We fit out server rooms and office floors with screened building cabling, and our installers need a place in the rack to end those cables and plug in patch cords.
Please design a 24-port Cat6A shielded patch panel for 19-inch racks.

1. 24 shielded RJ45 ports to IEC 60603-7-51, for plugs 11.68 x 6.6 mm, in one rack unit.
2. Rack interface: face 482.6 mm wide and no higher than 44.45 mm; M6 fixings on 465.1 x 31.75 mm centres; the body passes between posts 450 mm apart.
3. No deeper than 115 mm overall, leaving aside cables and any loose earth lead. Mass up to 1.5 kg, so that one person can hold it while driving the screws.
4. Each port takes one screened four-pair cable, 6 to 8 mm across, with solid conductors of 22 to 26 AWG (0.40 to 0.64 mm) and cores of 0.9 to 1.6 mm. Our installers carry 110 punch-down tools, which strike with about 150 N.
5. 10 Gbit/s at 500 MHz. Crosstalk between the pairs of a port at least 54, 46 and 34 dB down at 100, 250 and 500 MHz. Power over Ethernet at 48 V, 0.5 A a contact.
6. Earthed metal covers the terminations. Under 0.1 ohm from any port's shield to the rack's earth point, a free M6 hole in the front post beside the panel.
7. Loads: 30 N as a plug goes in, 50 N pull on a latched cord, and 50 N from the 24 cables hanging at the rear.
8. Wiring is done on a bench. In the rack, with other units directly above and below, the panel must still open from behind for inspection and leave no loose screws.
9. Dry indoor rooms. Light grey face, to match our racks.
10. 20,000 panels a year. The maker is a connector and sheet-metal factory. Its plater lays precious metal over a whole part only, never on a band of it.

**Design reasoning**

The rack settles the outside. I make the face 482.6 x 43.65 mm, which leaves 0.8 mm to the next unit, and keep everything behind the ears within 440 mm, so it passes the 450 mm posts with 5 mm a side. The load cases are a 30 N push and a 50 N pull at a jack, 150 N downwards on a wire termination, and 50 N of cable hanging almost 100 mm behind the face.

**Getting 24 cables in among their terminations**

A shielded jack comes out 16 mm wide. At 16.2 mm pitch, eight of them fill 129.4 mm. I group the ports in three banks, 142.5 mm apart, each with its own board and a 130.4 x 17 mm window. One board for all 24 would also fit, but a bad joint would then hold up 24 ports instead of eight. Three windows also leave two bars of steel, 12.1 mm wide, across the face.

Each port needs eight insulation displacement contacts. I put them in two four-way blocks, 6 mm wide, so that the cable can lie between them and its pairs stay twisted almost to the blades. Sixteen blocks in one row would stand at 8.1 mm pitch with 2.1 mm between them, and no 8 mm cable gets in there. So the blocks of neighbouring ports stand in two rows. Within a row the gap is 16.2 - 6 = 10.2 mm, and the cable of a front-row port passes between the blocks behind it. This also puts the end blades of neighbouring ports about 12 mm apart, which helps against crosstalk from port to port.

The depth then adds up. The jacks end 18 mm behind the face, the two rows at 37.6 and 61.1 mm, the screen clips at 69.5 mm, and a shelf with tie fingers at 102 mm.

**The jack**

The housing is moulded in PBT-GF30 V0, which stands wave soldering. Its cavity is 11.9 mm wide at the stop, 0.22 mm more than the plug. The latch springs up behind a front wall 3.5 mm thick and bears on two shoulders, about 1 mm wide each. Two pegs are heat staked under the board. A 50 N pull acts about 16 mm above the board and tips the housing about its front foot, 7.8 mm ahead of the pegs: 50 x 16 / 7.8 = 103 N, or about 14 MPa in two 2.2 mm pegs.

In the plug, pair 3-6 straddles pair 4-5, and signal leaks between them. I therefore let contacts 1, 4 and 7 cross over 2, 5 and 8 just below the plug, while 3 and 6 run straight. Copper plates in the four-layer board, whose artwork isn't drawn yet, are to cancel the rest. Contacts that cross can't be loaded one by one from behind, so all eight are nested, pressed into an open carrier together, and slid into the housing with it. Their tails stand in three rows. In one row at 1.02 mm pitch, the 1 mm board holes would stand only 0.02 mm apart.

The contacts are phosphor bronze, 0.5 mm thick, stamped and formed in a progressive die with bends of twice the thickness. Since the plater can't lay a band, they are gold all over. The wire blades are flat 0.35 mm stampings of the same metal, tinned, in white polycarbonate blocks. A 0.2 mm brass shield, nickel plated, is folded round each housing and soldered by two pins.

**Steel, screens and earth**

The front plate is 1.5 mm galvanised steel, the tray 1 mm and the cover 0.6 mm. One 1.5 mm gauge for all three would be simpler to stock, but it adds about 0.6 kg to a 1.3 kg panel and breaks the 1.5 kg limit. The plate is made in a progressive die, its flanges lanced out between the ears. Tray and cover are blanked and bent. Plate and cover are powder coated, with the earth faces masked; the tray stays bare zinc.

Six countersunk rivets join the tray to the plate's bottom flange, through slots that take up the scatter of the bends. Its side walls are bolted to two studs 33.5 mm higher. The hanging cables pull on these with 50 x 96 / 33.5 = 143 N, about 72 N a stud. The rear end of each wall is a fork that helps to carry the shelf.

A hinged lid can't open with another unit directly above. The cover therefore slides off to the rear on the tray's walls, over the cables, which lie in notches open at the bottom. Two captive M3 screws hold it and are undone by hand from behind.

For the cable screens I consider one clamping bar across each bank. Set for an 8 mm cable, it leaves a 6 mm one 2 mm loose. So each cable gets its own spring clip of hard stainless strip, riveted to the bare tray. From there the earth runs through standoffs and screws to the board and the jack shields. Conductive foam, squeezed from 3 to 2.1 mm, joins the cover to the plate, the jacks and the shelf. The earth lead has to run 147 mm sideways to the cover's end and 82 mm forward to the post, about 230 mm. I make it 400 mm, so that it needn't be taut; until it is bolted to the rack, its slack lies in a loop behind the fingers.

**Building it**

Bought parts are the standoffs, clinch nuts and studs, lock nuts, screws, blind rivets, captive screws, and the earth lead with its terminals and hardware.

1. Press eight contacts into each carrier, latch it into a housing, slide the shield on from the front and fold it shut. Press four blades into each block.
2. Set eight jacks and sixteen blocks on each board, stake the pegs, wave solder and test.
3. Clinch the tray's hardware and flare the captive screws' ferrules into the cover, then rivet and bolt the tray to the coated plate.
4. Slide each board forward until its jacks fill a window, and drive its six screws.
5. Rivet in the clips, stick on the foam, fit the earth lead, test every port and slide on the cover.

**Against the brief**

1. Ports: met for number and room, 24 in one unit. IEC 60603-7-51: not met yet, and the rest of it is to be tested. At 500 MHz it asks for 37 dB between pairs, 3 dB more than point 5, and my estimate there comes to about 34 + 1 = 35 dB, 2 dB short. Before the boards are released, their copper plates, which the model still lacks, must be worked out for 37 dB with the worst plugs, which may cost some return loss, and samples must reach it.
2. Rack interface: met, with a face of 482.6 x 43.65 mm, slots on 465.1 x 31.75 mm and a 440 mm body.
3. Depth and mass: met, 102 mm and 1.3 kg.
4. Cables: the 10.2 mm gaps pass an 8 mm cable, and the 0.28 mm slit is narrower than the thinnest conductor. Grip on cables and wires over the full range is to be tested. So is the 150 N blow: in the rack, where the panel isn't backed by a bench, I estimate that a block gives by 0.5 to 1.7 mm.
5. 10 Gbit/s and crosstalk: to be tested. I estimate only about 1 dB in hand with the worst plugs, so the copper plates are to be trimmed on the first samples. Power: the contacts bear it, as one of about 8 milliohm turns only 0.5² x 0.008 = 2 mW into heat; the board's tracks, the wire joints and the insulation for 48 V are to be tested.
6. Earthed metal covers the terminations: met, apart from the rear notches and smaller gaps between the foam strips, round the jacks and at the tray's rear corners. Earth resistance: to be tested. The lead takes 0.0172 x 0.4 / 1.5 = 0.005 ohm of the 0.1; the joints are unmeasured.
7. Loads: the pegs bear the push and the pull, which is the worse of the two, as its 14 MPa compares with 100 MPa or more for PBT-GF30. Shoulders, board and solder are to be proved by a pull test. Under the cables I estimate 0.6 to 0.8 mm of sag at the shelf, also to be tested.
8. Opening: to be tested. The cover needs about 100 mm of free room behind, with the cables and the earth lead running straight back or down. Its cable notches are 12 mm wide and leave 2 mm a side for the tie round an 8 mm cable, whose head goes under the finger; 10 mm would leave only 1 mm, about the thickness of the tie itself. Loose screws: met, both stay in the cover.
9. Rooms: met, with zinc, nickel or paint on the plain steel. Nothing is sealed against dust or water. Colour: the face is light grey, but a match to the racks isn't shown. The buyer must still give me their colour number before the powder is chosen.
10. Volume: the dies and moulds suit 20,000 a year. Not costed.

One more point stays open: crosstalk between neighbouring ports has no margin that I can count on at 500 MHz. It must be worked out along with the board's artwork, and measured on samples carrying 10 Gbit/s, before the boards are released.

Two trade-offs remain. The cable of a front-row port must be lifted out of its clip while the blocks beside it are punched. And gold all over the contacts covers tails that need only tin.

design.py (build123d, millimetres) builds the pieces and their assembly, and ends with product, the parts list, where each made piece names the folder of its shop programs. Its other words: bodies: what moves as one, the first standing still; joins: how the copies of a body hold; joints: a tree, each at 0 in the pose drawn; stops: copies that meet at the end of a range; cables: drawn only; order: each copy with the way it comes from, and how far; show: about six seconds of the product at work; stands: false if it is held, hung or bolted down; mounted: what a wall, door or bench holds; set: formed after fitting; carries: the load of its use; yearly: how many are made in a year; spec: the ratings, loads, sizes and flows of such a product; tools: tool points with their payload.

FILE: design.py
"""24-port shielded Cat6A patch panel, 19 inch, 1U."""

from math import cos, pi, radians, tan

from build123d import *


# Ports
BANKS, BANK_PITCH = 3, 142.5
PORTS, PORT_PITCH = 8, 16.2

# Front plate: rack 19 1U, IEC 60297
PANEL_W, PANEL_H, PANEL_CORNER = 482.6, 43.65, 3
PLATE_T, PLATE_R = 1.5, 1.2
SLOT_L, SLOT_W, SLOT_X, SLOT_Z = 10, 7, 465.1, 31.75
WINDOW_W, WINDOW_H, WINDOW_Z = 130.4, 17, 20
FLANGE_W, TOP_FLANGE = 440, 13
BOTTOM_FLANGE = 18  # carries the tray
RIVETS, RIVET_PITCH, RIVET_Y = 6, 80, 11.5
RIVET_D, RIVET_HOLE, RIVET_HEAD, RIVET_CONE = 3.2, 3.3, 6.7, 120
STUD_X, STUD_Z = 211.2, 35  # clinch studs for the tray's walls, flush under the paint

# Tray: the rear corners of its shelf stand out behind the cover
TRAY_W, TRAY_T, TRAY_R = 434, 1, 1
SHELF_W, SHELF_Z, SHELF_END, SHELF_CORNER = 435, 14, 91, 1.5
TRAY_FRONT, STEP_Y, STEP_W, STEP_FOOT_W, SHELF_START = 4, 72, 431, 425, 75
WALL_FOOT_END, FORK_Z, FORK_GAP, FORK_PLAY = 60, 9.5, 1.5, 0.1  # each wall ends in a fork that carries the shelf
TAB_Z, TAB_TOP, FRONT_TAB_W, REAR_TAB_W, TAB_HOLE = 18, 40, 9.4, 12, 3.8
DEPTH, FINGER_W, FINGER_HEAD_W, FINGER_HEAD_L, FINGER_R = 102, 8, 12, 4, 0.8  # tie fingers
RIVET_SLOT = 4.3  # takes up the scatter of the bends
CLINCH_D, STANDOFF_H, SCREW_D, SCREW_PITCH = 4.2, 6, 3, 0.5  # M3

# Cover: it slides on the tray's walls
COVER_W, COVER_T, COVER_R, COVER_TOP, COVER_LOW, COVER_REAR = 437, 0.6, 0.6, 41.5, 11.5, 82
BEAM_W, BEAM_Z, COVER_LEAD = 408, 29, 5  # its front edge is folded down as a beam
NOTCH_W, LUG_NOTCH_W, NOTCH_TOP, FOOT_R, FOOT_END = 12, 10, 26, 2.4, 88.5  # a notch for each cable with its tie, and a foot between each two
LOCK_X, LOCK_Z, LOCK_L, LOCK_NECK, LOCK_TRAVEL = 210, 30, 8, 4.5, 3.5  # two captive screws, undone from the rear
FERRULE_HOLE, FERRULE_H, FLARE_H = 4.8, 4, 0.4

# Conductive foam gaskets join the cover to the plate and jack shields, and to the shelf
GASKET_L, GASKET_W, GASKET_T, GASKET_GAP, GASKET_Z, GASKET_Y = 120, 5, 3, 2.1, 30, 86

# Screen clamp: a spring clip that takes one cable of 6 to 8 from above, and presses its screen with 6 to 15 N a side
CLAMP_T, CLAMP_R, CLAMP_W, CLAMP_Y = 0.5, 2, 6, 66.5
CLAMP_FOOT, CLAMP_ARM = 6.1, ((1.3, 11), (2.7, 15), (1, 19), (3.8, 22.5))  # knee, seat, throat and mouth

# Earth lead, 400 long, to reach round the cover to the rack's post; its free end lies on the shelf
EARTH_D, EARTH_Y, WASHER_T, WIRE_D = 4, 83.5, 0.5, 2.4
SLACK_X, SLACK_Y, SLACK_R = -168, 118, 12  # its slack lies in a loop behind the tie fingers
LUG_T, LUG_NECK, RACK_LUG_NECK, BARREL_D, BARREL_L = 0.8, 7, 10.2, 4, 4.8

# Board
BOARD_W, BOARD_T, BOARD_FRONT, BOARD_REAR, BOARD_CORNER = 141, 1.6, 2, 61.5, 1
SCREW_HOLE, PEG_HOLE, PIN_HOLE, TAIL_HOLE, BLADE_HOLE, LEAD_L = 3.4, 2.2, 1.3, 1, 1.1, 3
ROW_Y = (52, 28.5)  # the blocks of neighbouring ports stand in two rows, well apart against alien crosstalk
SCREWS = {54: (0, 3, 6), 27: (1, 4, 7)}  # depth: the ports behind which a screw stands

# Jack: RJ45, IEC 60603-7-51, latch up; y runs from the housing's face, z from the board
JACK_W, JACK_H = 16, 16
CAVITY_W, CAVITY_H, CAVITY_Z, LEAD_IN = 11.9, 6.75, 6.6, 0.5
LATCH_W, LATCH_H, KEY_W = 6.3, 1.65, 4.1
JACK_L, SHOULDER_Y, STOP_Y, JACK_WALL, DRAFT = 17.5, 3.5, 9.6, 1.2, 0.5
REBATE_L, CHANNEL_W, COMB_SLOT, COMB_H = 1.8, 10, 0.6, 1.1
PEG_X, PEG_D, STAKE_D, STAKE_H = 6.3, 2, 3.2, 0.9  # pegs, heat staked under the board
BITE, FUNNEL = 0.1, 0.3  # of each barb on a contact or blade in the wall of its slot, and the slot's lead-in

# Jack shield
SHIELD_T, SHIELD_R, SHIELD_RELIEF, LIP_W, LIP_L = 0.2, 0.2, 0.3, 7, 0.9
SPRING_X, SPRING_W, SPRING_L, SPRING_LEAN, SPRING_ROOM = 6.35, 2.4, 4.8, 7.5, 0.5  # fingers that stand 0.2 into the way of the plug's shell
SKIRT_Y, SKIRT_Z = 2.5, 1  # sides and flap reach down behind the plate
CLASP_Z, CLASP_H, CLASP_L, CLASP_PLAY = 6, 4, 2.5, 0.05  # a tab of each side is folded over the flap
PIN_W, PIN_Y = 1, (4.5, 13.5)  # earth pins, staggered to pass those of the next jack

# Jack contacts and their carrier: a latched plug gets 1 to 2 N from each contact, at 520 MPa at most.
# Against crosstalk, long contacts 1, 4 and 7 cross over short ones 2, 5 and 8 below the plug; 3 and 6 run straight.
WAYS, CONTACT_PITCH, CONTACT_W, CONTACT_T, CONTACT_R = 8, 1.02, 0.46, 0.5, 1
ROOT_W, CROSS_Y = 0.65, (3.55, 5.3)  # a spring is wide at its root, and narrows as it changes lanes
KNEE_Y, KNEE_Z, CONTACT_SLOPE, TIP_Y = 2.6, 5.3, 19.5, 11.4
LOW_KNEE_Z, DIVE_Y = 3.7, 8  # the short contact dives under the long one
TAIL_Y, TAIL_SHIFT, JOG_Z, JOG_TOP = (5.4, 2.9, 4.15), (-1, 1, 0), 2.2, (3, 3.25)  # long, short and straight
GRIP_H, GRIP_W, COLLAR_W, COLLAR_H = 0.9, 0.7, 1, 0.3  # each tail is pressed home by its collar
CARRIER_W, CARRIER_T, CARRIER_PLAY, WELL_W, WELL_END = 11.9, 1.6, 0.1, 8.2, 6.2
GATE_ROOM = 0.7  # behind the carrier, so that the stub of its gate clears the shield's flap
ARM_W, ARM_ROOT, CATCH_Y, BARB_H, BARB_L = 0.8, 7.5, 15, 0.5, 1.6  # the carrier's latches

# Insulation displacement block, 110 style, for 22 to 26 AWG and cores of 0.9 to 1.6
BLOCK_W, BLOCK_L, BLOCK_H, BLOCK_FLOOR = 6, 18.2, 14.5, 1.6
WIRE_WAY, WIRE_Z, WIRE_MOUTH, RIB_GAP, RIB_T = 1.6, 9, 2.6, 0.9, 0.5  # ribs at both faces bite the insulation
BLADES, BLADE_PITCH, BLADE_STAGGER, POCKET_L, POCKET_W = 4, 3.8, 1, 4.4, 1
BLADE_W, BLADE_TIP_W, BLADE_T, BLADE_TOP, BLADE_TAIL = 4.2, 2.2, 0.35, 12.5, 0.8
TAIL_SLOT, BLADE_BARB_Z = 0.9, (0.3, 1.1)
SLIT_W, SLIT_Z, SLIT_MOUTH, SLIT_LEAD = 0.28, 3.4, 1.4, 1.3  # each tapered tine springs 0.16 at the wire, with 20 N

# Worked out from the sizes above
FLOOR_Z = PLATE_T + TRAY_T
BOARD_Z = PLATE_T + STANDOFF_H + BOARD_T  # top of the board
JACK_BOTTOM = WINDOW_Z - JACK_H / 2 - BOARD_Z
HOUSING_W, HOUSING_H = JACK_W - 2 * SHIELD_T, JACK_BOTTOM + JACK_H - SHIELD_T
CARRIER_Z = JACK_BOTTOM + SHIELD_T
CARRIER_TOP, CARRIER_REAR = CARRIER_Z + CARRIER_T, JACK_L - GATE_ROOM
CAVITY_TOP = CAVITY_Z + CAVITY_H
CAVITY_MIDDLE = CAVITY_Z + CAVITY_H / 2
MOUTH = ((CAVITY_W, CAVITY_Z, CAVITY_TOP), (LATCH_W, CAVITY_TOP, CAVITY_TOP + LATCH_H), (KEY_W, CAVITY_TOP, HOUSING_H))
UNDER_SHELF = SHELF_Z - TRAY_T
LUG_Z = SHELF_Z + WASHER_T
WALL_TOP, WALL_END = COVER_TOP - COVER_T, COVER_REAR - COVER_T - FLARE_H
COMB_TOP = KNEE_Z + (STOP_Y + JACK_WALL - KNEE_Y) * tan(radians(CONTACT_SLOPE)) + CONTACT_T / 2 / cos(radians(CONTACT_SLOPE))


def row(count, pitch):
    return [(i - (count - 1) / 2) * pitch for i in range(count)]


BANK_X, PORT_X = row(BANKS, BANK_PITCH), row(PORTS, PORT_PITCH)
CABLE_X, LUG_X = [bank + x for bank in BANK_X for x in PORT_X], row(BANKS - 1, BANK_PITCH)
CLAMP_AT = [(x, CLAMP_Y) for x in CABLE_X]
RIVET_AT = [(x, RIVET_Y) for x in row(RIVETS, RIVET_PITCH)]
STUD_AT = [(side * STUD_X, STUD_Z) for side in (-1, 1)]
LOCK_AT = [(side * LOCK_X, LOCK_Z) for side in (-1, 1)]
EARTH_AT, RACK_LUG_AT = ((x, EARTH_Y) for x in LUG_X)
TAIL_AT = [(TAIL_SHIFT[i % 3] * CONTACT_PITCH - x, TAIL_Y[i % 3]) for i, x in enumerate(row(WAYS, CONTACT_PITCH))]  # pin 1 is on the right
PEG_AT = [(side * PEG_X, STOP_Y) for side in (-1, 1)]
PIN_AT = [(side * (JACK_W - SHIELD_T) / 2, y) for side, y in zip((-1, 1), PIN_Y)]
BLADE_AT = [(BLADE_STAGGER * (-1) ** i, y) for i, y in enumerate(row(BLADES, BLADE_PITCH))]
BLOCK_AT = [(x + side * PORT_PITCH / 2, ROW_Y[i % 2]) for i, x in enumerate(PORT_X) for side in (-1, 1)]
SCREW_AT = [(PORT_X[i], y) for y, ports in SCREWS.items() for i in ports]
STANDOFF_AT = [(bank + x, y) for bank in BANK_X for x, y in SCREW_AT]

ON_FOOT = (Align.CENTER, Align.MIN)
UP = (Align.CENTER, Align.CENTER, Align.MIN)
DOWN = (Align.CENTER, Align.CENTER, Align.MAX)


def across(y):
    """The x-z sketch plane at depth y; its normal points to the front."""
    return Plane.XZ.offset(-y)


def bent(t, r, *corners):
    """Section of a bent strip from the corners of its middle line; r is the inside radius, or one for each bend."""
    points = [Vector(corner) for corner in corners]
    radii = r if isinstance(r, list) else [r] * len(points)
    with BuildSketch(mode=Mode.PRIVATE) as section:
        with BuildLine():
            start = points[0]
            for before, corner, after, radius in zip(points, points[1:], points[2:], radii):
                come, go = (corner - before).normalized(), (after - corner).normalized()
                reach = (radius + t / 2) * tan(radians(come.get_angle(go) / 2))
                straight = Line(start, corner - come * reach)
                start = TangentArc(straight @ 1, corner + go * reach, tangent=come) @ 1
            Line(start, points[-1])
        trace(line_width=t)
    return section.sketch


def drafted(profile, amount, angle):
    """A profile extruded with draft: it narrows away from its plane, or widens if the angle is negative."""
    plane = profile.workplanes[0]
    way = plane.z_dir * amount
    prisms = [Solid.extrude(face, way) for face in profile.sketch.faces()]
    return [p.draft(p.faces() - p.faces().filter_by(plane), Plane(plane.origin, z_dir=way), angle) for p in prisms]


def band(w, z0, z1, x=0):
    """A rectangle in the open sketch, w wide about x, from z0 up to z1."""
    with Locations((x, z0)):
        Rectangle(w, z1 - z0, align=ON_FOOT)


def barbed_tail(w, slot, z0, z1, top):
    """A pointed solder tail in the open sketch, with a pair of barbs from z0 to z1 that are pressed down into a slot."""
    crest, land = slot / 2 + BITE, (z0 + z1) / 2
    side = [(w / 4, -LEAD_L), (w / 2, w - LEAD_L), (w / 2, z0), (crest, land), (crest, z1), (w / 2, z1), (w / 2, top)]
    Polygon(*side, *[(-x, z) for x, z in reversed(side)], align=None)


def make_front_plate():
    low, high = PLATE_T / 2, PANEL_H - PLATE_T / 2
    with BuildPart() as plate:
        with BuildSketch(Plane.YZ):
            add(bent(PLATE_T, PLATE_R, (TOP_FLANGE, high), (low, high), (low, low), (BOTTOM_FLANGE, low)))
        extrude(amount=FLANGE_W / 2, both=True)
        with BuildSketch(across(PLATE_T)), Locations((0, PANEL_H / 2)):  # ears
            RectangleRounded(PANEL_W, PANEL_H, PANEL_CORNER)
            Rectangle(FLANGE_W, PANEL_H, mode=Mode.SUBTRACT)
            with GridLocations(SLOT_X, SLOT_Z, 2, 2):
                SlotOverall(SLOT_L, SLOT_W, mode=Mode.SUBTRACT)
        extrude(amount=PLATE_T)
        with BuildSketch(across(PLATE_T)), Locations([(x, WINDOW_Z) for x in BANK_X]):
            Rectangle(WINDOW_W, WINDOW_H)
        extrude(amount=PLATE_T, mode=Mode.SUBTRACT)
        with Locations([Location(at, (180, 0, 0)) for at in RIVET_AT]):
            CounterSinkHole(RIVET_HOLE / 2, RIVET_HEAD / 2, PLATE_T, RIVET_CONE)
        with Locations(across(0)), Locations(STUD_AT):
            Hole(SCREW_D / 2, PLATE_T)
    return plate.part


def make_tray():
    floor, shelf, wall, bend = FLOOR_Z - TRAY_T / 2, SHELF_Z - TRAY_T / 2, (TRAY_W - TRAY_T) / 2, TRAY_T + TRAY_R
    front, rear, low = PLATE_T + TRAY_T / 2, WALL_END - TRAY_T / 2, PLATE_T + bend
    with BuildPart() as tray:
        with BuildSketch(Plane.YZ):  # step up to the shelf
            add(bent(TRAY_T, TRAY_R, (WALL_FOOT_END, floor), (STEP_Y, floor), (STEP_Y, shelf), (SHELF_START, shelf)))
        extrude(amount=STEP_W / 2, both=True)
        with BuildSketch(across(SHELF_START)):
            Polygon((STEP_FOOT_W / 2, 0), (STEP_W / 2, 0), (STEP_W / 2, SHELF_Z - bend), (STEP_FOOT_W / 2, low), align=None)
            mirror(about=Plane.YZ)
        extrude(amount=SHELF_START, mode=Mode.SUBTRACT)
        with BuildSketch(across(WALL_FOOT_END)):  # floor and walls
            add(bent(TRAY_T, TRAY_R, (-wall, WALL_TOP), (-wall, floor), (wall, floor), (wall, WALL_TOP)))
        extrude(amount=WALL_FOOT_END - TRAY_FRONT)
        for side in (-1, 1):  # forks
            with BuildSketch(Plane.YZ.offset(side * wall)):
                Polygon((WALL_FOOT_END, low), (WALL_FOOT_END + FORK_Z - low, FORK_Z), (WALL_END - bend, FORK_Z),
                        (WALL_END - bend, WALL_TOP), (WALL_FOOT_END, WALL_TOP), align=None)
                with Locations((WALL_END, UNDER_SHELF - FORK_PLAY + FORK_GAP / 2)):
                    RectangleRounded(2 * (WALL_END - SHELF_START + TRAY_T), FORK_GAP, TRAY_T / 2, mode=Mode.SUBTRACT)
            extrude(amount=TRAY_T / 2, both=True)
        with BuildSketch(Plane.XY.offset(TAB_Z)):  # tabs for the front plate and for the cover
            add(bent(TRAY_T, TRAY_R, (TRAY_W / 2 - FRONT_TAB_W, front), (wall, front), (wall, rear), (TRAY_W / 2 - REAR_TAB_W, rear)))
            mirror(about=Plane.YZ)
        extrude(amount=TAB_TOP - TAB_Z)
        for y, d, places in ((front, TAB_HOLE, STUD_AT), (rear, CLINCH_D, LOCK_AT)):
            with Locations(across(y)), Locations(places):
                Hole(d / 2, TRAY_T)
        with BuildSketch(Plane.XY.offset(UNDER_SHELF)) as plan:  # shelf and tie fingers
            with Locations((0, SHELF_START)):
                RectangleRounded(SHELF_W, SHELF_END - SHELF_START, FINGER_R, align=ON_FOOT)
            with Locations([(x, 0) for x in CABLE_X]):
                band(FINGER_W, SHELF_END, DEPTH)
                band(FINGER_HEAD_W, DEPTH - FINGER_HEAD_L, DEPTH)
            fillet([v for v in plan.vertices() if v.Y >= SHELF_END and abs(v.X) < STEP_W / 2], FINGER_R)
        extrude(amount=TRAY_T)
        with BuildSketch():
            with Locations(RIVET_AT):
                SlotOverall(RIVET_SLOT, RIVET_HOLE, rotation=90)
            for d, places in ((CLINCH_D, STANDOFF_AT), (RIVET_HOLE, CLAMP_AT), (EARTH_D, [EARTH_AT])):
                with Locations(places):
                    Circle(d / 2)
        extrude(amount=SHELF_Z, mode=Mode.SUBTRACT)
    return tray.part


def make_cover():
    side, top, bend = (COVER_W - COVER_T) / 2, COVER_TOP - COVER_T / 2, COVER_T + COVER_R
    front, rear, foot = PLATE_T + GASKET_GAP + COVER_T / 2, COVER_REAR - COVER_T / 2, SHELF_Z + GASKET_GAP + COVER_T / 2
    start = front + COVER_T / 2 + COVER_R
    with BuildPart() as cover:
        with BuildSketch(across(COVER_REAR)):  # top and ends
            add(bent(COVER_T, COVER_R, (-side, COVER_LOW), (-side, top), (side, top), (side, COVER_LOW)))
        extrude(amount=COVER_REAR - start)
        chamfer(cover.edges().filter_by(Axis.X).group_by(Axis.Z)[0].group_by(Axis.Y)[0], COVER_LEAD)
        with BuildSketch(Plane.YZ):  # corner relief
            band(2 * bend, COVER_TOP - bend - COVER_T / 2, COVER_TOP, COVER_REAR)
        extrude(amount=COVER_W, both=True, mode=Mode.SUBTRACT)
        with BuildSketch(Plane.YZ):  # front beam
            add(bent(COVER_T, COVER_R, (front, BEAM_Z), (front, top), (start + bend, top)))
        extrude(amount=BEAM_W / 2, both=True)
        with BuildSketch(Plane.YZ):  # rear wall; the round heels of its feet ride up on the gaskets
            add(bent(COVER_T, [COVER_R, FOOT_R], (COVER_REAR - 2 * bend, top), (rear, top), (rear, foot), (FOOT_END, foot)))
        extrude(amount=COVER_W / 2 - bend, both=True)
        with BuildSketch(across(FOOT_END)):
            for w, places in ((NOTCH_W, CABLE_X), (LUG_NOTCH_W, LUG_X)):
                with Locations([(x, SHELF_Z) for x in places]):
                    SlotOverall(2 * (NOTCH_TOP - SHELF_Z), w, rotation=90)
            with Locations(LOCK_AT):
                Circle(FERRULE_HOLE / 2)
        extrude(amount=FOOT_END - COVER_REAR + COVER_T, mode=Mode.SUBTRACT)
        fillet(cover.edges().filter_by(Axis.Z).group_by(Axis.Y)[-1], SHELF_CORNER)
    return cover.part


def make_gasket():
    with BuildPart() as gasket:
        with BuildSketch():
            RectangleRounded(GASKET_L, GASKET_W, GASKET_W / 10)
        extrude(amount=GASKET_T)
    return gasket.part


def make_screen_clamp():
    with BuildPart() as clamp:
        with BuildSketch(across(0)):
            add(bent(CLAMP_T, CLAMP_R, (0, CLAMP_T / 2), (CLAMP_FOOT, CLAMP_T / 2), *CLAMP_ARM))
            mirror(about=Plane.YZ)
        extrude(amount=CLAMP_W / 2, both=True)
        Hole(RIVET_HOLE / 2, CLAMP_T)
    return clamp.part


def make_board():
    with BuildPart() as board:
        with BuildSketch():
            with Locations((0, BOARD_FRONT)):
                RectangleRounded(BOARD_W, BOARD_REAR - BOARD_FRONT, BOARD_CORNER, align=ON_FOOT)
            for d, places in ((TAIL_HOLE, TAIL_AT), (PEG_HOLE, PEG_AT), (PIN_HOLE, PIN_AT)):
                with Locations([(x, SHIELD_T) for x in PORT_X]), Locations(places):
                    Circle(d / 2, mode=Mode.SUBTRACT)
            with Locations(BLOCK_AT), Locations(BLADE_AT):
                Circle(BLADE_HOLE / 2, mode=Mode.SUBTRACT)
            with Locations(SCREW_AT):
                Circle(SCREW_HOLE / 2, mode=Mode.SUBTRACT)
        extrude(amount=BOARD_T)
    return board.part


def rear_core():
    """The hollows of the jack housing that open to the rear."""
    room, roof, behind = HOUSING_W - 2 * JACK_WALL, HOUSING_H - JACK_WALL, STOP_Y + JACK_WALL
    with BuildPart(mode=Mode.PRIVATE) as core:
        with BuildSketch(across(SHOULDER_Y), mode=Mode.PRIVATE) as pocket:  # the latch springs up here, behind its shoulders
            band(LATCH_W, CAVITY_TOP, roof)
            band(room, CAVITY_TOP + JACK_WALL, roof)
        add(drafted(pocket, SHOULDER_Y - JACK_L, -DRAFT))
        with BuildSketch(across(JACK_WALL), mode=Mode.PRIVATE) as channel:  # the contacts' knees pass here
            band(CHANNEL_W, -JACK_WALL, CAVITY_Z)
        add(drafted(channel, JACK_WALL - JACK_L, -DRAFT))
        with BuildSketch(across(behind), mode=Mode.PRIVATE) as back:
            band(room + 2 * (behind - SHOULDER_Y) * tan(radians(DRAFT)), CARRIER_TOP, roof - JACK_WALL)
        add(drafted(back, behind - JACK_L, -DRAFT))
        with BuildSketch(across(CATCH_Y), mode=Mode.PRIVATE) as guide:  # holds the carrier's rear end
            band(CARRIER_W + 2 * CARRIER_PLAY, CARRIER_Z - CARRIER_PLAY, CAVITY_Z)
        add(drafted(guide, CATCH_Y - JACK_L, -DRAFT))
        with BuildSketch(across(behind), mode=Mode.PRIVATE) as comb:
            for x in row(WAYS, CONTACT_PITCH):
                band(COMB_SLOT, CAVITY_Z, COMB_TOP, x)
            band((WAYS - 1) * CONTACT_PITCH, CAVITY_Z, COMB_TOP - COMB_H)
        extrude(comb.sketch, JACK_WALL)
    return core.part

def front_core():
    """The hollows of the jack housing that open to the front."""
    groove = CARRIER_W / 2 + BARB_H + CARRIER_PLAY - CHANNEL_W / 2
    with BuildPart(mode=Mode.PRIVATE) as core:
        with BuildSketch(across(SHOULDER_Y)):  # stepped keyway
            for step in MOUTH[1:]:
                band(*step)
        extrude(amount=SHOULDER_Y)
        for w, z0, z1 in MOUTH:  # lead-in
            with BuildSketch(across(LEAD_IN), mode=Mode.PRIVATE) as step:
                band(w, z0, z1)
            add(drafted(step, LEAD_IN, -45))
        with BuildSketch(across(STOP_Y), mode=Mode.PRIVATE) as cavity:  # plug cavity
            band(CAVITY_W, CAVITY_Z, CAVITY_TOP)
        add(drafted(cavity, STOP_Y, -DRAFT))
        with BuildSketch(across(SPRING_L + SPRING_ROOM), mode=Mode.PRIVATE) as recess, Locations((0, CAVITY_MIDDLE)):  # for the shield's fingers
            Rectangle(CAVITY_W + 2 * SPRING_ROOM, SPRING_W + SPRING_ROOM)
        add(drafted(recess, SPRING_L + SPRING_ROOM, -DRAFT))
        with BuildSketch(across(CATCH_Y), mode=Mode.PRIVATE) as grooves:  # their ends catch the carrier's barbs
            for side in (-1, 1):
                band(groove, CARRIER_Z - CARRIER_PLAY, CARRIER_TOP + CARRIER_PLAY, side * (CHANNEL_W + groove) / 2)
        add(drafted(grooves, CATCH_Y, -DRAFT))
    return core.part


def make_jack_housing(staked=True):
    """Its pegs are moulded long and thin, and staked once it stands on the board."""
    with BuildPart() as housing:
        with BuildSketch(across(STOP_Y), mode=Mode.PRIVATE) as outline:
            RectangleRounded(HOUSING_W, HOUSING_H, 2 * SHIELD_R, align=ON_FOOT)
        add(drafted(outline, STOP_Y, DRAFT) + drafted(outline, STOP_Y - JACK_L, DRAFT))
        chamfer(housing.faces().filter_by(Axis.Y).edges(), SHIELD_R)
        with BuildSketch(across(REBATE_L)):  # the nose stands in the panel's window
            band(HOUSING_W, 0, CARRIER_Z)
        extrude(amount=REBATE_L, mode=Mode.SUBTRACT)
        with Locations([(x, y, CARRIER_Z / 2) for x, y in PEG_AT]):
            if staked:
                Cylinder(PEG_HOLE / 2, CARRIER_Z / 2 + BOARD_T, align=DOWN)
                with Locations((0, 0, -CARRIER_Z / 2 - BOARD_T)):
                    Cylinder(STAKE_D / 2, STAKE_H, align=DOWN)
            else:
                Cylinder(PEG_D / 2, CARRIER_Z / 2 + (PEG_HOLE ** 2 * BOARD_T + STAKE_D ** 2 * STAKE_H) / PEG_D ** 2, align=DOWN)
        chamfer(housing.edges().group_by(Axis.Z)[0], STAKE_H / 3)
        add(front_core(), mode=Mode.SUBTRACT)
        add(rear_core(), mode=Mode.SUBTRACT)
    return housing.part


def make_contact_carrier():
    edge, tip = CARRIER_W / 2, CATCH_Y - CARRIER_PLAY
    with BuildPart() as carrier:
        with BuildSketch(Plane.XY.offset(CARRIER_Z)):
            band(edge, JACK_WALL, CARRIER_REAR, edge / 2)
            Polygon((edge, tip - BARB_L), (edge + BARB_H, tip - BARB_H), (edge + BARB_H, tip), (edge, tip), align=None)
            with Locations((edge - 1.5 * ARM_W, ARM_ROOT)):  # an L-shaped slot frees the latch arm
                Rectangle(ARM_W, tip - ARM_ROOT, align=ON_FOOT, mode=Mode.SUBTRACT)
            with Locations((edge - ARM_W, tip)):
                Rectangle(2 * ARM_W, ARM_W, align=ON_FOOT, mode=Mode.SUBTRACT)
            mirror(about=Plane.YZ)
        extrude(amount=CARRIER_T)
        with BuildSketch():  # the keel stands on the board
            band(CHANNEL_W - 2 * CARRIER_PLAY, REBATE_L, ARM_ROOT)
        extrude(amount=CARRIER_Z)
        with BuildSketch(Plane.XY.offset(GRIP_H), mode=Mode.PRIVATE) as well:  # the contacts spring freely in here
            band(WELL_W, 0, WELL_END)
        add(drafted(well, CARRIER_TOP, -DRAFT), mode=Mode.SUBTRACT)
        for x, y in TAIL_AT:  # a slot with a lead-in for each tail
            with BuildSketch(Plane.YZ.offset(x)):
                band(CONTACT_T, 0, GRIP_H, y)
                with Locations((y, GRIP_H - FUNNEL)):
                    Trapezoid(CONTACT_T, FUNNEL, 120, align=ON_FOOT)
            extrude(amount=GRIP_W / 2, both=True, mode=Mode.SUBTRACT)
    return carrier.part


def on_arm(y):
    """The point at depth y on the middle line of the arms that the plug presses."""
    return y, KNEE_Z + (y - KNEE_Y) * tan(radians(CONTACT_SLOPE))


def make_contact(leg, arm, shift):
    """From the corners of its leg, up to the knee, and of its arm; the tail, at x = 0, stands shift lanes right of the tip."""
    knee, tail_y, tip_x = Vector(leg[-1]), leg[0][0], -shift * CONTACT_PITCH
    way = (Vector(arm[0]) - knee).normalized()
    start, end = (knee + way * (y - knee.X) / way.X for y in CROSS_Y)
    with BuildPart() as contact:
        with BuildSketch(Plane.YZ):
            add(bent(CONTACT_T, CONTACT_R, (tail_y, GRIP_H), *leg, start))
        extrude(amount=ROOT_W / 2, both=True)
        with BuildSketch(Plane((0, start.X, start.Y), x_dir=(1, 0, 0), z_dir=(0, -way.Y, way.X))):
            run = (end - start).length
            Polygon((-ROOT_W / 2, 0), (ROOT_W / 2, 0), (tip_x + CONTACT_W / 2, run), (tip_x - CONTACT_W / 2, run), align=None)
        extrude(amount=CONTACT_T / 2, both=True)
        with BuildSketch(Plane.YZ.offset(tip_x)):
            add(bent(CONTACT_T, CONTACT_R, end, *arm))
        extrude(amount=CONTACT_W / 2, both=True)
        with BuildSketch(across(tail_y)):
            barbed_tail(ROOT_W, GRIP_W, 0, GRIP_H - FUNNEL, GRIP_H)
            band(COLLAR_W, GRIP_H, GRIP_H + COLLAR_H)
        extrude(amount=CONTACT_T / 2, both=True)
    return contact.part


def make_long_contact():
    return make_contact([(TAIL_Y[0], JOG_Z), (KNEE_Y, JOG_TOP[0]), on_arm(KNEE_Y)], [on_arm(TIP_Y)], TAIL_SHIFT[0])


def make_short_contact():
    return make_contact([(TAIL_Y[1], LOW_KNEE_Z)], [on_arm(DIVE_Y), on_arm(TIP_Y)], TAIL_SHIFT[1])


def make_straight_contact():
    return make_contact([(TAIL_Y[2], JOG_Z), (KNEE_Y, JOG_TOP[1]), on_arm(KNEE_Y)], [on_arm(TIP_Y)], TAIL_SHIFT[2])


def make_jack_shield(shut=True):
    """The rear flap, and then the two clasps over it, are folded once the shield is on its housing."""
    half, bend = SHIELD_T / 2, SHIELD_T + SHIELD_R
    side, top, low, rear = JACK_W / 2 - half, HOUSING_H + half, JACK_BOTTOM + half, JACK_L + half
    flat, behind, saved = JACK_W / 2 - bend, rear + SHIELD_T + CLASP_PLAY, (2 - pi / 2) * (SHIELD_R + half)
    flap = [(rear, top), (rear, SKIRT_Z)] if shut else [(rear + top - SKIRT_Z - saved, top)]
    clasp = [(side, behind), (side - CLASP_L, behind)] if shut else [(side, behind + CLASP_L - saved)]
    root = Vector(SPRING_X, -half)
    with BuildPart() as shield:
        with BuildSketch(Plane.XY.offset(JACK_BOTTOM + bend + SHIELD_T)):  # face and sides
            add(bent(SHIELD_T, SHIELD_R, (-side, JACK_L), (-side, -half), (side, -half), (side, JACK_L)))
        extrude(amount=JACK_H - 2 * (bend + SHIELD_T))
        with BuildSketch(Plane.XY.offset(CLASP_Z)):  # clasps
            add(bent(SHIELD_T, SHIELD_R, (side, SKIRT_Y), *clasp))
            mirror(about=Plane.YZ)
        extrude(amount=CLASP_H)
        with BuildSketch(Plane.YZ):  # top and rear flap
            add(bent(SHIELD_T, SHIELD_R, (-half, CAVITY_Z), (-half, top), *flap))
        extrude(amount=flat, both=True)
        with BuildSketch(across(0)):  # foot of the face, relieved beside the lip
            band(2 * flat, JACK_BOTTOM, CAVITY_Z)
            with Locations((0, JACK_BOTTOM)):
                Rectangle(LIP_W + 2 * SHIELD_RELIEF, bend + SHIELD_T, align=ON_FOOT, mode=Mode.SUBTRACT)
        extrude(amount=SHIELD_T)
        with BuildSketch(Plane.YZ):  # lip under the housing's nose
            add(bent(SHIELD_T, SHIELD_R, (-half, CAVITY_Z), (-half, low), (LIP_L, low)))
        extrude(amount=LIP_W / 2, both=True)
        with BuildSketch(across(2 * bend)):  # mouth
            for w, z0, z1 in MOUTH:
                band(w + 2 * LEAD_IN, z0 - LEAD_IN, z1 + LEAD_IN)
            with Locations((0, CAVITY_MIDDLE)):  # each finger springs with a strip of the face
                Rectangle(2 * (flat - bend), SPRING_W + 2 * SHIELD_RELIEF)
        extrude(amount=3 * bend, mode=Mode.SUBTRACT)
        with BuildSketch(Plane.XY.offset(CAVITY_MIDDLE)):  # fingers
            add(bent(SHIELD_T, SHIELD_R, (flat, -half), root, root + Vector(0, SPRING_L).rotate(Axis.Z, SPRING_LEAN)))
            mirror(about=Plane.YZ)
        extrude(amount=SPRING_W / 2, both=True)
        for x, y in PIN_AT:  # skirts and pins
            with BuildSketch(Plane.YZ.offset(x)):
                band(JACK_L - SKIRT_Y, SKIRT_Z, CAVITY_Z, (JACK_L + SKIRT_Y) / 2)
                band(PIN_W, -LEAD_L, CAVITY_Z, y)
            extrude(amount=half, both=True)
    return shield.part


def make_idc_block():
    with BuildPart() as block:
        with BuildSketch():
            RectangleRounded(BLOCK_W, BLOCK_L, POCKET_W / 2)
        extrude(amount=BLOCK_H, taper=DRAFT)
        with BuildSketch(Plane.YZ), Locations([(y, WIRE_Z) for _, y in BLADE_AT]):  # gaps between the ribs, flared at the top
            Trapezoid(RIB_GAP, BLOCK_H - WIRE_Z, 90 + DRAFT, align=ON_FOOT)
            with Locations((0, BLOCK_H - WIRE_Z)):
                Polygon((-WIRE_MOUTH / 2, 0), (0, -WIRE_MOUTH), (WIRE_MOUTH / 2, 0), align=None)
        extrude(amount=BLOCK_W, both=True, mode=Mode.SUBTRACT)
        with BuildSketch(Plane.XY.offset(WIRE_Z), mode=Mode.PRIVATE) as ways:  # room for core and tool
            with GridLocations(0, BLADE_PITCH, 1, BLADES):
                Rectangle(BLOCK_W - 2 * RIB_T, WIRE_WAY)
            Rectangle(2 * BLADE_STAGGER + POCKET_W, (BLADES - 1) * BLADE_PITCH)
        with BuildSketch(Plane.XY.offset(BLOCK_FLOOR), mode=Mode.PRIVATE) as pockets, Locations(BLADE_AT):  # the tines spread in these
            Rectangle(POCKET_W, POCKET_L)
        add(drafted(ways, BLOCK_H, -DRAFT) + drafted(pockets, BLOCK_H, -DRAFT), mode=Mode.SUBTRACT)
        with BuildSketch(Plane.XY.offset(BLOCK_FLOOR - FUNNEL)) as slots, Locations(BLADE_AT):  # for the tails, with a lead-in
            Rectangle(BLADE_T, TAIL_SLOT)
        extrude(amount=-BLOCK_FLOOR, mode=Mode.SUBTRACT)
        add(drafted(slots, FUNNEL, -45), mode=Mode.SUBTRACT)
    return block.part


def make_idc_blade():
    side = [(BLADE_W / 2, BLOCK_FLOOR), (BLADE_W / 2, SLIT_Z), (BLADE_TIP_W / 2, BLADE_TOP)]
    with BuildPart() as blade:
        with BuildSketch(across(0)) as outline:
            Polygon(*side, *[(-x, z) for x, z in reversed(side)], align=None)
            fillet(outline.vertices(), BLADE_T / 2)
            barbed_tail(BLADE_TAIL, TAIL_SLOT, *BLADE_BARB_Z, BLOCK_FLOOR)
            with Locations((0, BLADE_TOP)):  # the slit cuts the insulation and grips the conductor
                SlotOverall(2 * (BLADE_TOP - SLIT_Z), SLIT_W, rotation=90, mode=Mode.SUBTRACT)
                Polygon((-SLIT_MOUTH / 2, 0), (0, -SLIT_LEAD), (SLIT_MOUTH / 2, 0), align=None, mode=Mode.SUBTRACT)
        extrude(amount=BLADE_T / 2, both=True)
    return blade.part


# Bought pieces
# The heads and rings that hold self-clinching studs, standoffs and nuts in their sheet are left off
def make_pan_screw(length=5, head=5.6, height=2.4):
    with BuildPart() as screw:
        Cylinder(head / 2, height, align=UP)
        fillet(screw.edges().sort_by(Axis.Z)[-1], height / 2)
        Cylinder(SCREW_D / 2, length, align=DOWN)
        with Locations((0, 0, height)):
            for angle in (0, 90):
                Box(SCREW_D, SCREW_D / 5, height, rotation=(0, 0, angle), mode=Mode.SUBTRACT)
    return screw.part


def make_cover_screw(head=8, height=4, waist=2.3):
    with BuildPart() as screw:
        Cylinder(head / 2, height, align=UP)
        chamfer(screw.edges().filter_by(GeomType.CIRCLE), 0.3)
        with PolarLocations(head / 2, 24):
            Box(0.6, 0.6, height, rotation=(0, 0, 45), align=UP, mode=Mode.SUBTRACT)
        with Locations((0, 0, height)):
            Box(head, 0.8, height / 2, mode=Mode.SUBTRACT)
        Cylinder(waist / 2, LOCK_NECK, align=DOWN)
        with Locations((0, 0, -LOCK_NECK)):
            Cylinder(SCREW_D / 2, LOCK_L - LOCK_NECK, align=DOWN)
    return screw.part


def make_ferrule(outside=6.4, bore=3.2, lip=2.5):
    with BuildPart() as ferrule:
        Cylinder(outside / 2, FERRULE_H, align=UP)
        Cylinder(FERRULE_HOLE / 2, COVER_T, align=DOWN)
        with Locations((0, 0, -COVER_T)):
            Cylinder(outside / 2, FLARE_H, align=DOWN)
        Hole(lip / 2)
        with Locations((0, 0, FERRULE_H - LOCK_NECK + LOCK_TRAVEL)):
            Cylinder(bore / 2, 2 * FERRULE_H, align=DOWN, mode=Mode.SUBTRACT)
    return ferrule.part


def make_ring(outside, bore, height):
    with BuildPart() as ring:
        Cylinder(outside / 2, height, align=UP)
        Hole(bore / 2)
    return ring.part


def make_stud(d, length=8):
    with BuildPart() as stud:
        Cylinder(d / 2, length, align=UP)
    return stud.part


def make_lock_nut(d, flats, hexagon, height):
    with BuildPart() as nut:
        with BuildSketch():
            RegularPolygon(flats / 2, 6, major_radius=False)
        extrude(amount=hexagon)
        Cylinder(flats / 2 - 0.2, height, align=UP)
        Hole(d / 2)
    return nut.part


def make_clinch_nut(outside=6.3, height=1.5, shank=0.9):
    with BuildPart() as nut:
        Cylinder(outside / 2, height, align=UP)
        Cylinder(CLINCH_D / 2, shank, align=DOWN)
        Hole(SCREW_D / 2)
    return nut.part


def make_toothed_washer(outside=8, bore=4.3, teeth=11):
    with BuildPart() as washer:
        add(make_ring(outside, bore, WASHER_T))
        with PolarLocations(outside / 2, teeth):
            Box(2, 0.7, WASHER_T, align=UP, mode=Mode.SUBTRACT)
    return washer.part


def make_rivet(bulb=4.6, tail=3, mandrel=2):
    sink = (RIVET_HEAD - RIVET_HOLE) / 2 / tan(radians(RIVET_CONE / 2))
    with BuildPart() as rivet:
        Cone(RIVET_HEAD / 2, RIVET_HOLE / 2, sink, align=UP)
        Cylinder(RIVET_D / 2, FLOOR_Z, align=UP)
        with Locations((0, 0, FLOOR_Z)):
            Cone(bulb / 2, RIVET_D / 2, tail, align=UP)
        Hole(mandrel / 2, sink)
    return rivet.part


def make_clamp_rivet(crown=1, bulb=4.6, tail=3, mandrel=2):
    with BuildPart() as rivet:
        Cylinder(RIVET_HEAD / 2, crown, align=DOWN)
        fillet(rivet.edges().sort_by(Axis.Z)[0], 0.8 * crown)
        Hole(mandrel / 2)
        Cylinder(RIVET_D / 2, TRAY_T + CLAMP_T, align=UP)
        with Locations((0, 0, TRAY_T + CLAMP_T)):
            Cone(bulb / 2, RIVET_D / 2, tail, align=UP)
    return rivet.part


def make_lug(outside, bore, neck):
    with BuildPart() as lug:
        with BuildSketch():
            Circle(outside / 2)
            band(BARREL_D - LUG_T, 0, neck + LUG_T)
            Circle(bore / 2, mode=Mode.SUBTRACT)
        extrude(amount=LUG_T)
        with BuildSketch(across(neck)), Locations((0, BARREL_D / 2)):
            Circle(BARREL_D / 2)
            Circle(BARREL_D / 2 - LUG_T, mode=Mode.SUBTRACT)
        extrude(amount=-BARREL_L)
    return lug.part


JACKS = [Location((x, SHIELD_T, BOARD_Z)) for x in CABLE_X]
BLOCKS = [Location((bank + x, y, BOARD_Z)) for bank in BANK_X for x, y in BLOCK_AT]
STUDS = [Location((x, 0, z), (-90, 0, 0)) for x, z in STUD_AT]
LOCKS = [Location((x, COVER_REAR, z), (-90, 0, 0)) for x, z in LOCK_AT]
GASKETS = [Location((x, PLATE_T, GASKET_Z), (-90, 0, 0)) for x in BANK_X] + [Location((x, GASKET_Y, SHELF_Z)) for x in BANK_X]

if __name__ == "__main__":
    board, housing, carrier, shield = make_board(), make_jack_housing(), make_contact_carrier(), make_jack_shield()
    long, short, straight = make_long_contact(), make_short_contact(), make_straight_contact()
    block, blade = make_idc_block(), make_idc_blade()
    clamp, clamp_rivet, rivet, gasket = make_screen_clamp(), make_clamp_rivet(), make_rivet(), make_gasket()
    standoff, screw, clinch_nut = make_ring(CLINCH_D, SCREW_D, STANDOFF_H), make_pan_screw(), make_clinch_nut()
    stud, lock_nut, ferrule, cover_screw = make_stud(SCREW_D), make_lock_nut(SCREW_D, 5.5, 2.4, 4), make_ferrule(), make_cover_screw()
    assembly = Compound(children=[
        Location() * make_front_plate(),  # Front plate-1
        Location() * make_tray(),  # Tray-1
        Location() * make_cover(),  # Cover-1
        *[Location((x, y, 0)) * rivet for x, y in RIVET_AT],  # Rivet
        *[place * stud for place in STUDS],  # Plate stud
        *[place * Pos(0, 0, PLATE_T + TRAY_T) * lock_nut for place in STUDS],  # Lock nut
        *[Location((x, y, PLATE_T)) * standoff for x, y in STANDOFF_AT],  # Board standoff
        *[Location((x, WALL_END - TRAY_T, z), (90, 0, 0)) * clinch_nut for x, z in LOCK_AT],  # Clinch nut
        *[place * ferrule for place in LOCKS],  # Ferrule
        *[place * Pos(0, 0, FERRULE_H) * cover_screw for place in LOCKS],  # Cover screw
        *[place * gasket for place in GASKETS],  # Gasket
        *[Location((x, 0, BOARD_Z - BOARD_T)) * board for x in BANK_X],  # Board
        *[Location((x, y, BOARD_Z)) * screw for x, y in STANDOFF_AT],  # Board screw
        *[jack * housing for jack in JACKS],  # Jack housing
        *[jack * carrier for jack in JACKS],  # Contact carrier
        *[jack * Pos(x, 0) * long for jack in JACKS for x, _ in TAIL_AT[0::3]],  # Long contact
        *[jack * Pos(x, 0) * short for jack in JACKS for x, _ in TAIL_AT[1::3]],  # Short contact
        *[jack * Pos(x, 0) * straight for jack in JACKS for x, _ in TAIL_AT[2::3]],  # Straight contact
        *[jack * shield for jack in JACKS],  # Jack shield
        *[place * block for place in BLOCKS],  # IDC block
        *[place * Location((x, y, 0), 90) * blade for place in BLOCKS for x, y in BLADE_AT],  # IDC blade
        *[Location((x, y, FLOOR_Z)) * clamp for x, y in CLAMP_AT],  # Screen clamp
        *[Location((x, y, PLATE_T)) * clamp_rivet for x, y in CLAMP_AT],  # Clamp rivet
        Location((*EARTH_AT, UNDER_SHELF)) * make_stud(EARTH_D),  # Earth stud-1
        Location((*EARTH_AT, SHELF_Z)) * make_toothed_washer(),  # Toothed washer-1
        Location((*EARTH_AT, LUG_Z)) * make_lug(8.5, 4.3, LUG_NECK),  # Earth lug-1
        Location((*EARTH_AT, LUG_Z + LUG_T)) * make_lock_nut(EARTH_D, 7, 3.2, 5),  # Earth nut-1
        Location((*RACK_LUG_AT, SHELF_Z)) * make_lug(12, 6.4, RACK_LUG_NECK),  # Rack lug-1
    ])


def copies(piece, group=0, count=1):
    """Names of the copies of a piece in the group-th set of count."""
    return [f"{piece}-{group * count + i + 1}" for i in range(count)]


def contacts(jack):
    return [c for i, kind in enumerate(("Long", "Short", "Straight")) for c in copies(f"{kind} contact", jack, len(TAIL_AT[i::3]))]


def made(name, material, finish, **more):
    return {name: {"folder": name.lower().replace(" ", "_"), "material": material, "finish": finish, **more}}


def put(names, way=(0, 0, 1), travel=20):
    return {"put": names, "from": way, "travel": travel}

# Jacks and blocks are built aside, then wave soldered to their board; contacts and blades hold by their barbs until then.
# The contacts of a jack are nested from the front while on their strips, and pressed home together.
# The shield is crimped round its housing: lip under the nose, flap behind, and two clasps over the flap.
joins, order = [], []
for n in range(len(JACKS)):
    [housing], [carrier], [shield] = (copies(p, n) for p in ("Jack housing", "Contact carrier", "Jack shield"))
    [board] = copies("Board", n // PORTS)
    joins += [[carrier, housing, "snap"], [shield, housing, "crimp"], [shield, board, "solder"], [housing, board, "stake"]]
    joins += [[c, other, how] for c in contacts(n) for other, how in ((carrier, "press"), (board, "solder"))]
    order += [{"group": f"insert {n + 1}", "steps": [{"put": [carrier]}, put(contacts(n))]},
              {"group": f"jack {n + 1}", "steps": [{"put": [housing]}, put([f"@insert {n + 1}"], (0, 1, 0)), put([shield], (0, -1, 0), 40)]}]
for n in range(len(BLOCKS)):
    [block], [board], blades = copies("IDC block", n), copies("Board", n // len(BLOCK_AT)), copies("IDC blade", n, BLADES)
    joins += [[b, other, how] for b in blades for other, how in ((block, "press"), (board, "solder"))]
    order += [{"group": f"block {n + 1}", "steps": [{"put": [block]}, put(blades)]}]
for n in range(BANKS):
    order += [{"group": f"bank {n + 1}", "steps": [
        {"put": copies("Board", n)},
        *[put([f"@jack {n * PORTS + i + 1}"]) for i in range(PORTS)],
        *[put([f"@block {n * len(BLOCK_AT) + i + 1}"]) for i in range(len(BLOCK_AT))]]}]
standoffs, nuts, studs = copies("Board standoff", 0, len(STANDOFF_AT)), copies("Clinch nut", 0, 2), copies("Plate stud", 0, 2)
rivets, clamps, clamp_rivets = copies("Rivet", 0, RIVETS), copies("Screen clamp", 0, len(CLAMP_AT)), copies("Clamp rivet", 0, len(CLAMP_AT))
ferrules, cover_screws = copies("Ferrule", 0, 2), copies("Cover screw", 0, 2)
front_gaskets, rear_gaskets = copies("Gasket", 0, BANKS), copies("Gasket", 1, BANKS)
joins += [[c, "Tray-1", "press"] for c in standoffs + nuts + ["Earth stud-1"]] + [[s, "Front plate-1", "press"] for s in studs]  # self-clinched
joins += [[r, other, "stake"] for r, other in zip(rivets + clamp_rivets, RIVETS * ["Tray-1"] + clamps)]  # blind rivets, set by a mandrel
joins += [[f, "Cover-1", "stake"] for f in ferrules]  # flared
joins += [[g, "Front plate-1", "glue"] for g in front_gaskets] + [[g, "Tray-1", "glue"] for g in rear_gaskets]  # self-adhesive
joins += [["Rack lug-1", "Tray-1", "rests"]]  # until it is bolted to the rack
order += [
    {"group": "tray", "steps": [{"put": ["Tray-1"]}, put(standoffs + ["Earth stud-1"], (0, 0, -1)), put(nuts, (0, -1, 0), 10)]},
    {"group": "cover", "steps": [{"put": ["Cover-1"]}, *[put(list(unit), (0, 1, 0)) for unit in zip(ferrules, cover_screws)]]},
    {"put": ["Front plate-1"]}, put(studs, (0, -1, 0)), put(["@tray"], (0, 1, 0)), put(rivets, (0, 0, -1)),
    put(copies("Lock nut", 0, 2), (0, 1, 0)),
    *[{"put": [f"@bank {n + 1}"], "path": [[0, 2.5, 0], [0, 0, 10], [0, 12, 0], [0, 0, 40]]} for n in range(BANKS)],
    put(copies("Board screw", 0, len(STANDOFF_AT))), put(clamps, travel=30), put(clamp_rivets, (0, 0, -1)),
    put(front_gaskets, (0, 1, 0)), put(rear_gaskets),
    put(["Toothed washer-1"]), put(["Earth lug-1"]), put(["Earth nut-1"]), put(["Rack lug-1"]),
    put(["@cover"], (0, 1, 0), 110),
]

# With its two captive screws undone, the cover slides back on the tray's walls.
COVER_TRAVEL, UNDONE = 100, 360 * LOCK_TRAVEL / SCREW_PITCH
locks = [f"cover screw {n + 1}" for n in range(len(LOCK_AT))]
bodies = {"frame": ["Front plate-1"], "cover": ["Cover-1", *ferrules]}
joints = [{"name": "cover", "type": "slide", "on": "frame", "moves": "cover", "at": [0, COVER_REAR, COVER_TOP], "axis": [0, 1, 0],
           "range": [0, COVER_TRAVEL], "comes_out": True, "after": dict.fromkeys(locks, UNDONE), "holds_by": ["Cover screw-1", "Clinch nut-1"]}]
stops = [{"joint": "cover", "at": 0, "between": ["Ferrule-1", "Tray-1"]}]
for lock, screw, ferrule, (x, z) in zip(locks, cover_screws, ferrules, LOCK_AT):
    bodies[lock] = [screw]
    joints += [{"name": lock, "type": "screw", "on": "cover", "moves": lock, "at": [x, COVER_REAR, z], "axis": [0, 1, 0], "pitch": SCREW_PITCH,
                "range": [0, UNDONE], "comes_out": True}]
    stops += [{"joint": lock, "at": at, "between": [screw, ferrule]} for at in (0, UNDONE)]

# The loop of the earth lead: places and headings
near, far = SLACK_Y - SLACK_R, SLACK_Y + SLACK_R
slack = [(EARTH_AT[0] - SLACK_R, near, [-1, 0, 0]), (SLACK_X, near, [-1, 0, 0]), (SLACK_X - SLACK_R, SLACK_Y, [0, 1, 0]),
         (SLACK_X, far, [1, 0, 0]), (RACK_LUG_AT[0] - 3 * SLACK_R, far, [1, 0, 0])]

GREY, CAPTIVE = "#e0e1e0 paint", "captive panel screw M3, flare-in, knurled and slotted head 8"
product = {
    "name": "24-port shielded Cat6A patch panel",
    "yearly": 20000,
    "pieces": {
        **made("Front plate", "galvanised steel DX51D", GREY),
        **made("Tray", "galvanised steel DX51D", "zinc steel"),
        **made("Cover", "galvanised steel DX51D", GREY),
        **made("Board", "FR4", "green plastic"),
        **made("Jack housing", "PBT-GF30 V0", "black plastic", set=True),
        **made("Contact carrier", "PBT-GF30 V0", "black plastic"),
        **made("Short contact", "phosphor bronze", "gold"),
        **made("Long contact", "phosphor bronze", "gold"),
        **made("Straight contact", "phosphor bronze", "gold"),
        **made("Jack shield", "brass C260", "nickel", set=True),
        **made("IDC block", "PC V0", "white plastic"),
        **made("IDC blade", "phosphor bronze", "tin"),
        **made("Screen clamp", "stainless spring steel 301", "stainless steel"),
        **made("Gasket", "foam", "grey foam"),
        "Rivet": {"bought": "steel blind rivet 3.2 x 6, countersunk, grip 1.5 to 3.5",
                  "material": "mild steel", "finish": "zinc steel", "grams": 0.5, "set": True},
        "Clamp rivet": {"bought": "steel blind rivet 3.2 x 6, dome, zinc steel, grip 0.5 to 3",
                        "material": "mild steel", "finish": "zinc steel", "grams": 0.6, "set": True},
        "Plate stud": {"bought": "STUD M3x8", "finish": GREY},  # coated with the plate; its thread is masked
        "Lock nut": {"bought": "ISO10511 M3"},
        "Board standoff": {"bought": "STANDOFF M3x6"},
        "Clinch nut": {"bought": "CLINCH M3"},
        "Board screw": {"bought": "ISO7045 M3x5"},
        "Ferrule": {"bought": CAPTIVE, "material": "mild steel", "finish": "nickel", "grams": 0.9, "set": True},
        "Cover screw": {"bought": CAPTIVE, "material": "mild steel", "finish": "nickel", "grams": 1.7,
                        "threads": [{"male": True, "d": SCREW_D, "pitch": SCREW_PITCH, "from": [0, 0, -LOCK_NECK], "to": [0, 0, -LOCK_L]}]},
        "Earth stud": {"bought": "STUD M4x8"},
        "Earth nut": {"bought": "ISO10511 M4"},
        "Toothed washer": {"bought": "toothed lock washer DIN 6797 A M4", "material": "spring steel", "finish": "zinc steel", "grams": 0.1},
        "Earth lug": {"bought": "bare crimp ring terminal M4, 1.5-2.5 mm2", "material": "copper, tinned", "finish": "tin", "grams": 0.7},
        "Rack lug": {"bought": "bare crimp ring terminal M6, 1.5-2.5 mm2", "material": "copper, tinned", "finish": "tin", "grams": 1.1},
    },
    "bodies": bodies,
    "joints": joints,
    "stops": stops,
    "show": [{"move": dict.fromkeys(locks, UNDONE), "seconds": 1.2}, {"move": {"cover": COVER_TRAVEL}, "seconds": 1.8},
             {"move": {"cover": 0}, "seconds": 1.8}, {"move": dict.fromkeys(locks, 0), "seconds": 1.2}],
    "joins": joins,
    "cables": [{"d": WIRE_D, "finish": "#7fae2a plastic", "through": [  # the green and yellow earth lead
        ["frame", [EARTH_AT[0], EARTH_Y + LUG_NECK + BARREL_L / 2, LUG_Z + BARREL_D / 2], [0, 1, 0]],
        *[["frame", [x, y, LUG_Z + BARREL_D / 2], heading] for x, y, heading in slack],
        ["frame", [RACK_LUG_AT[0], EARTH_Y + RACK_LUG_NECK + BARREL_L / 2, SHELF_Z + BARREL_D / 2], [0, -1, 0]]]}],
    "order": order,
    "stands": False,
    "mounted": ["Front plate-1"],
    "carries": [{"on": ["Tray-1"], "newtons": 50}],  # 24 cables
    "spec": {
        "size": [PANEL_W, DEPTH, PANEL_H], "volts": 48,
        "grams": 1300,
        "mates": [["Front plate-1", "rack 19 1U"], ["Jack housing-1", "RJ45 jack"]],
        "swap": {"pull": [0, -1, 0], "grip": "Front plate-1", "tools": True},
        "amps": {"Short contact-1": 0.5, "Long contact-1": 0.5, "Straight contact-1": 0.5, "IDC blade-1": 0.5},  # power over Ethernet
        "loads": [{"on": "Jack housing-4", "newtons": 30, "way": [0, 1, 0]},  # a plug goes in
                  {"on": "Jack housing-4", "newtons": 50, "way": [0, -1, 0]},  # a latched cord is pulled
                  {"on": "IDC block-8", "newtons": 150, "way": [0, 0, -1]}],  # the punch-down tool
    },
}
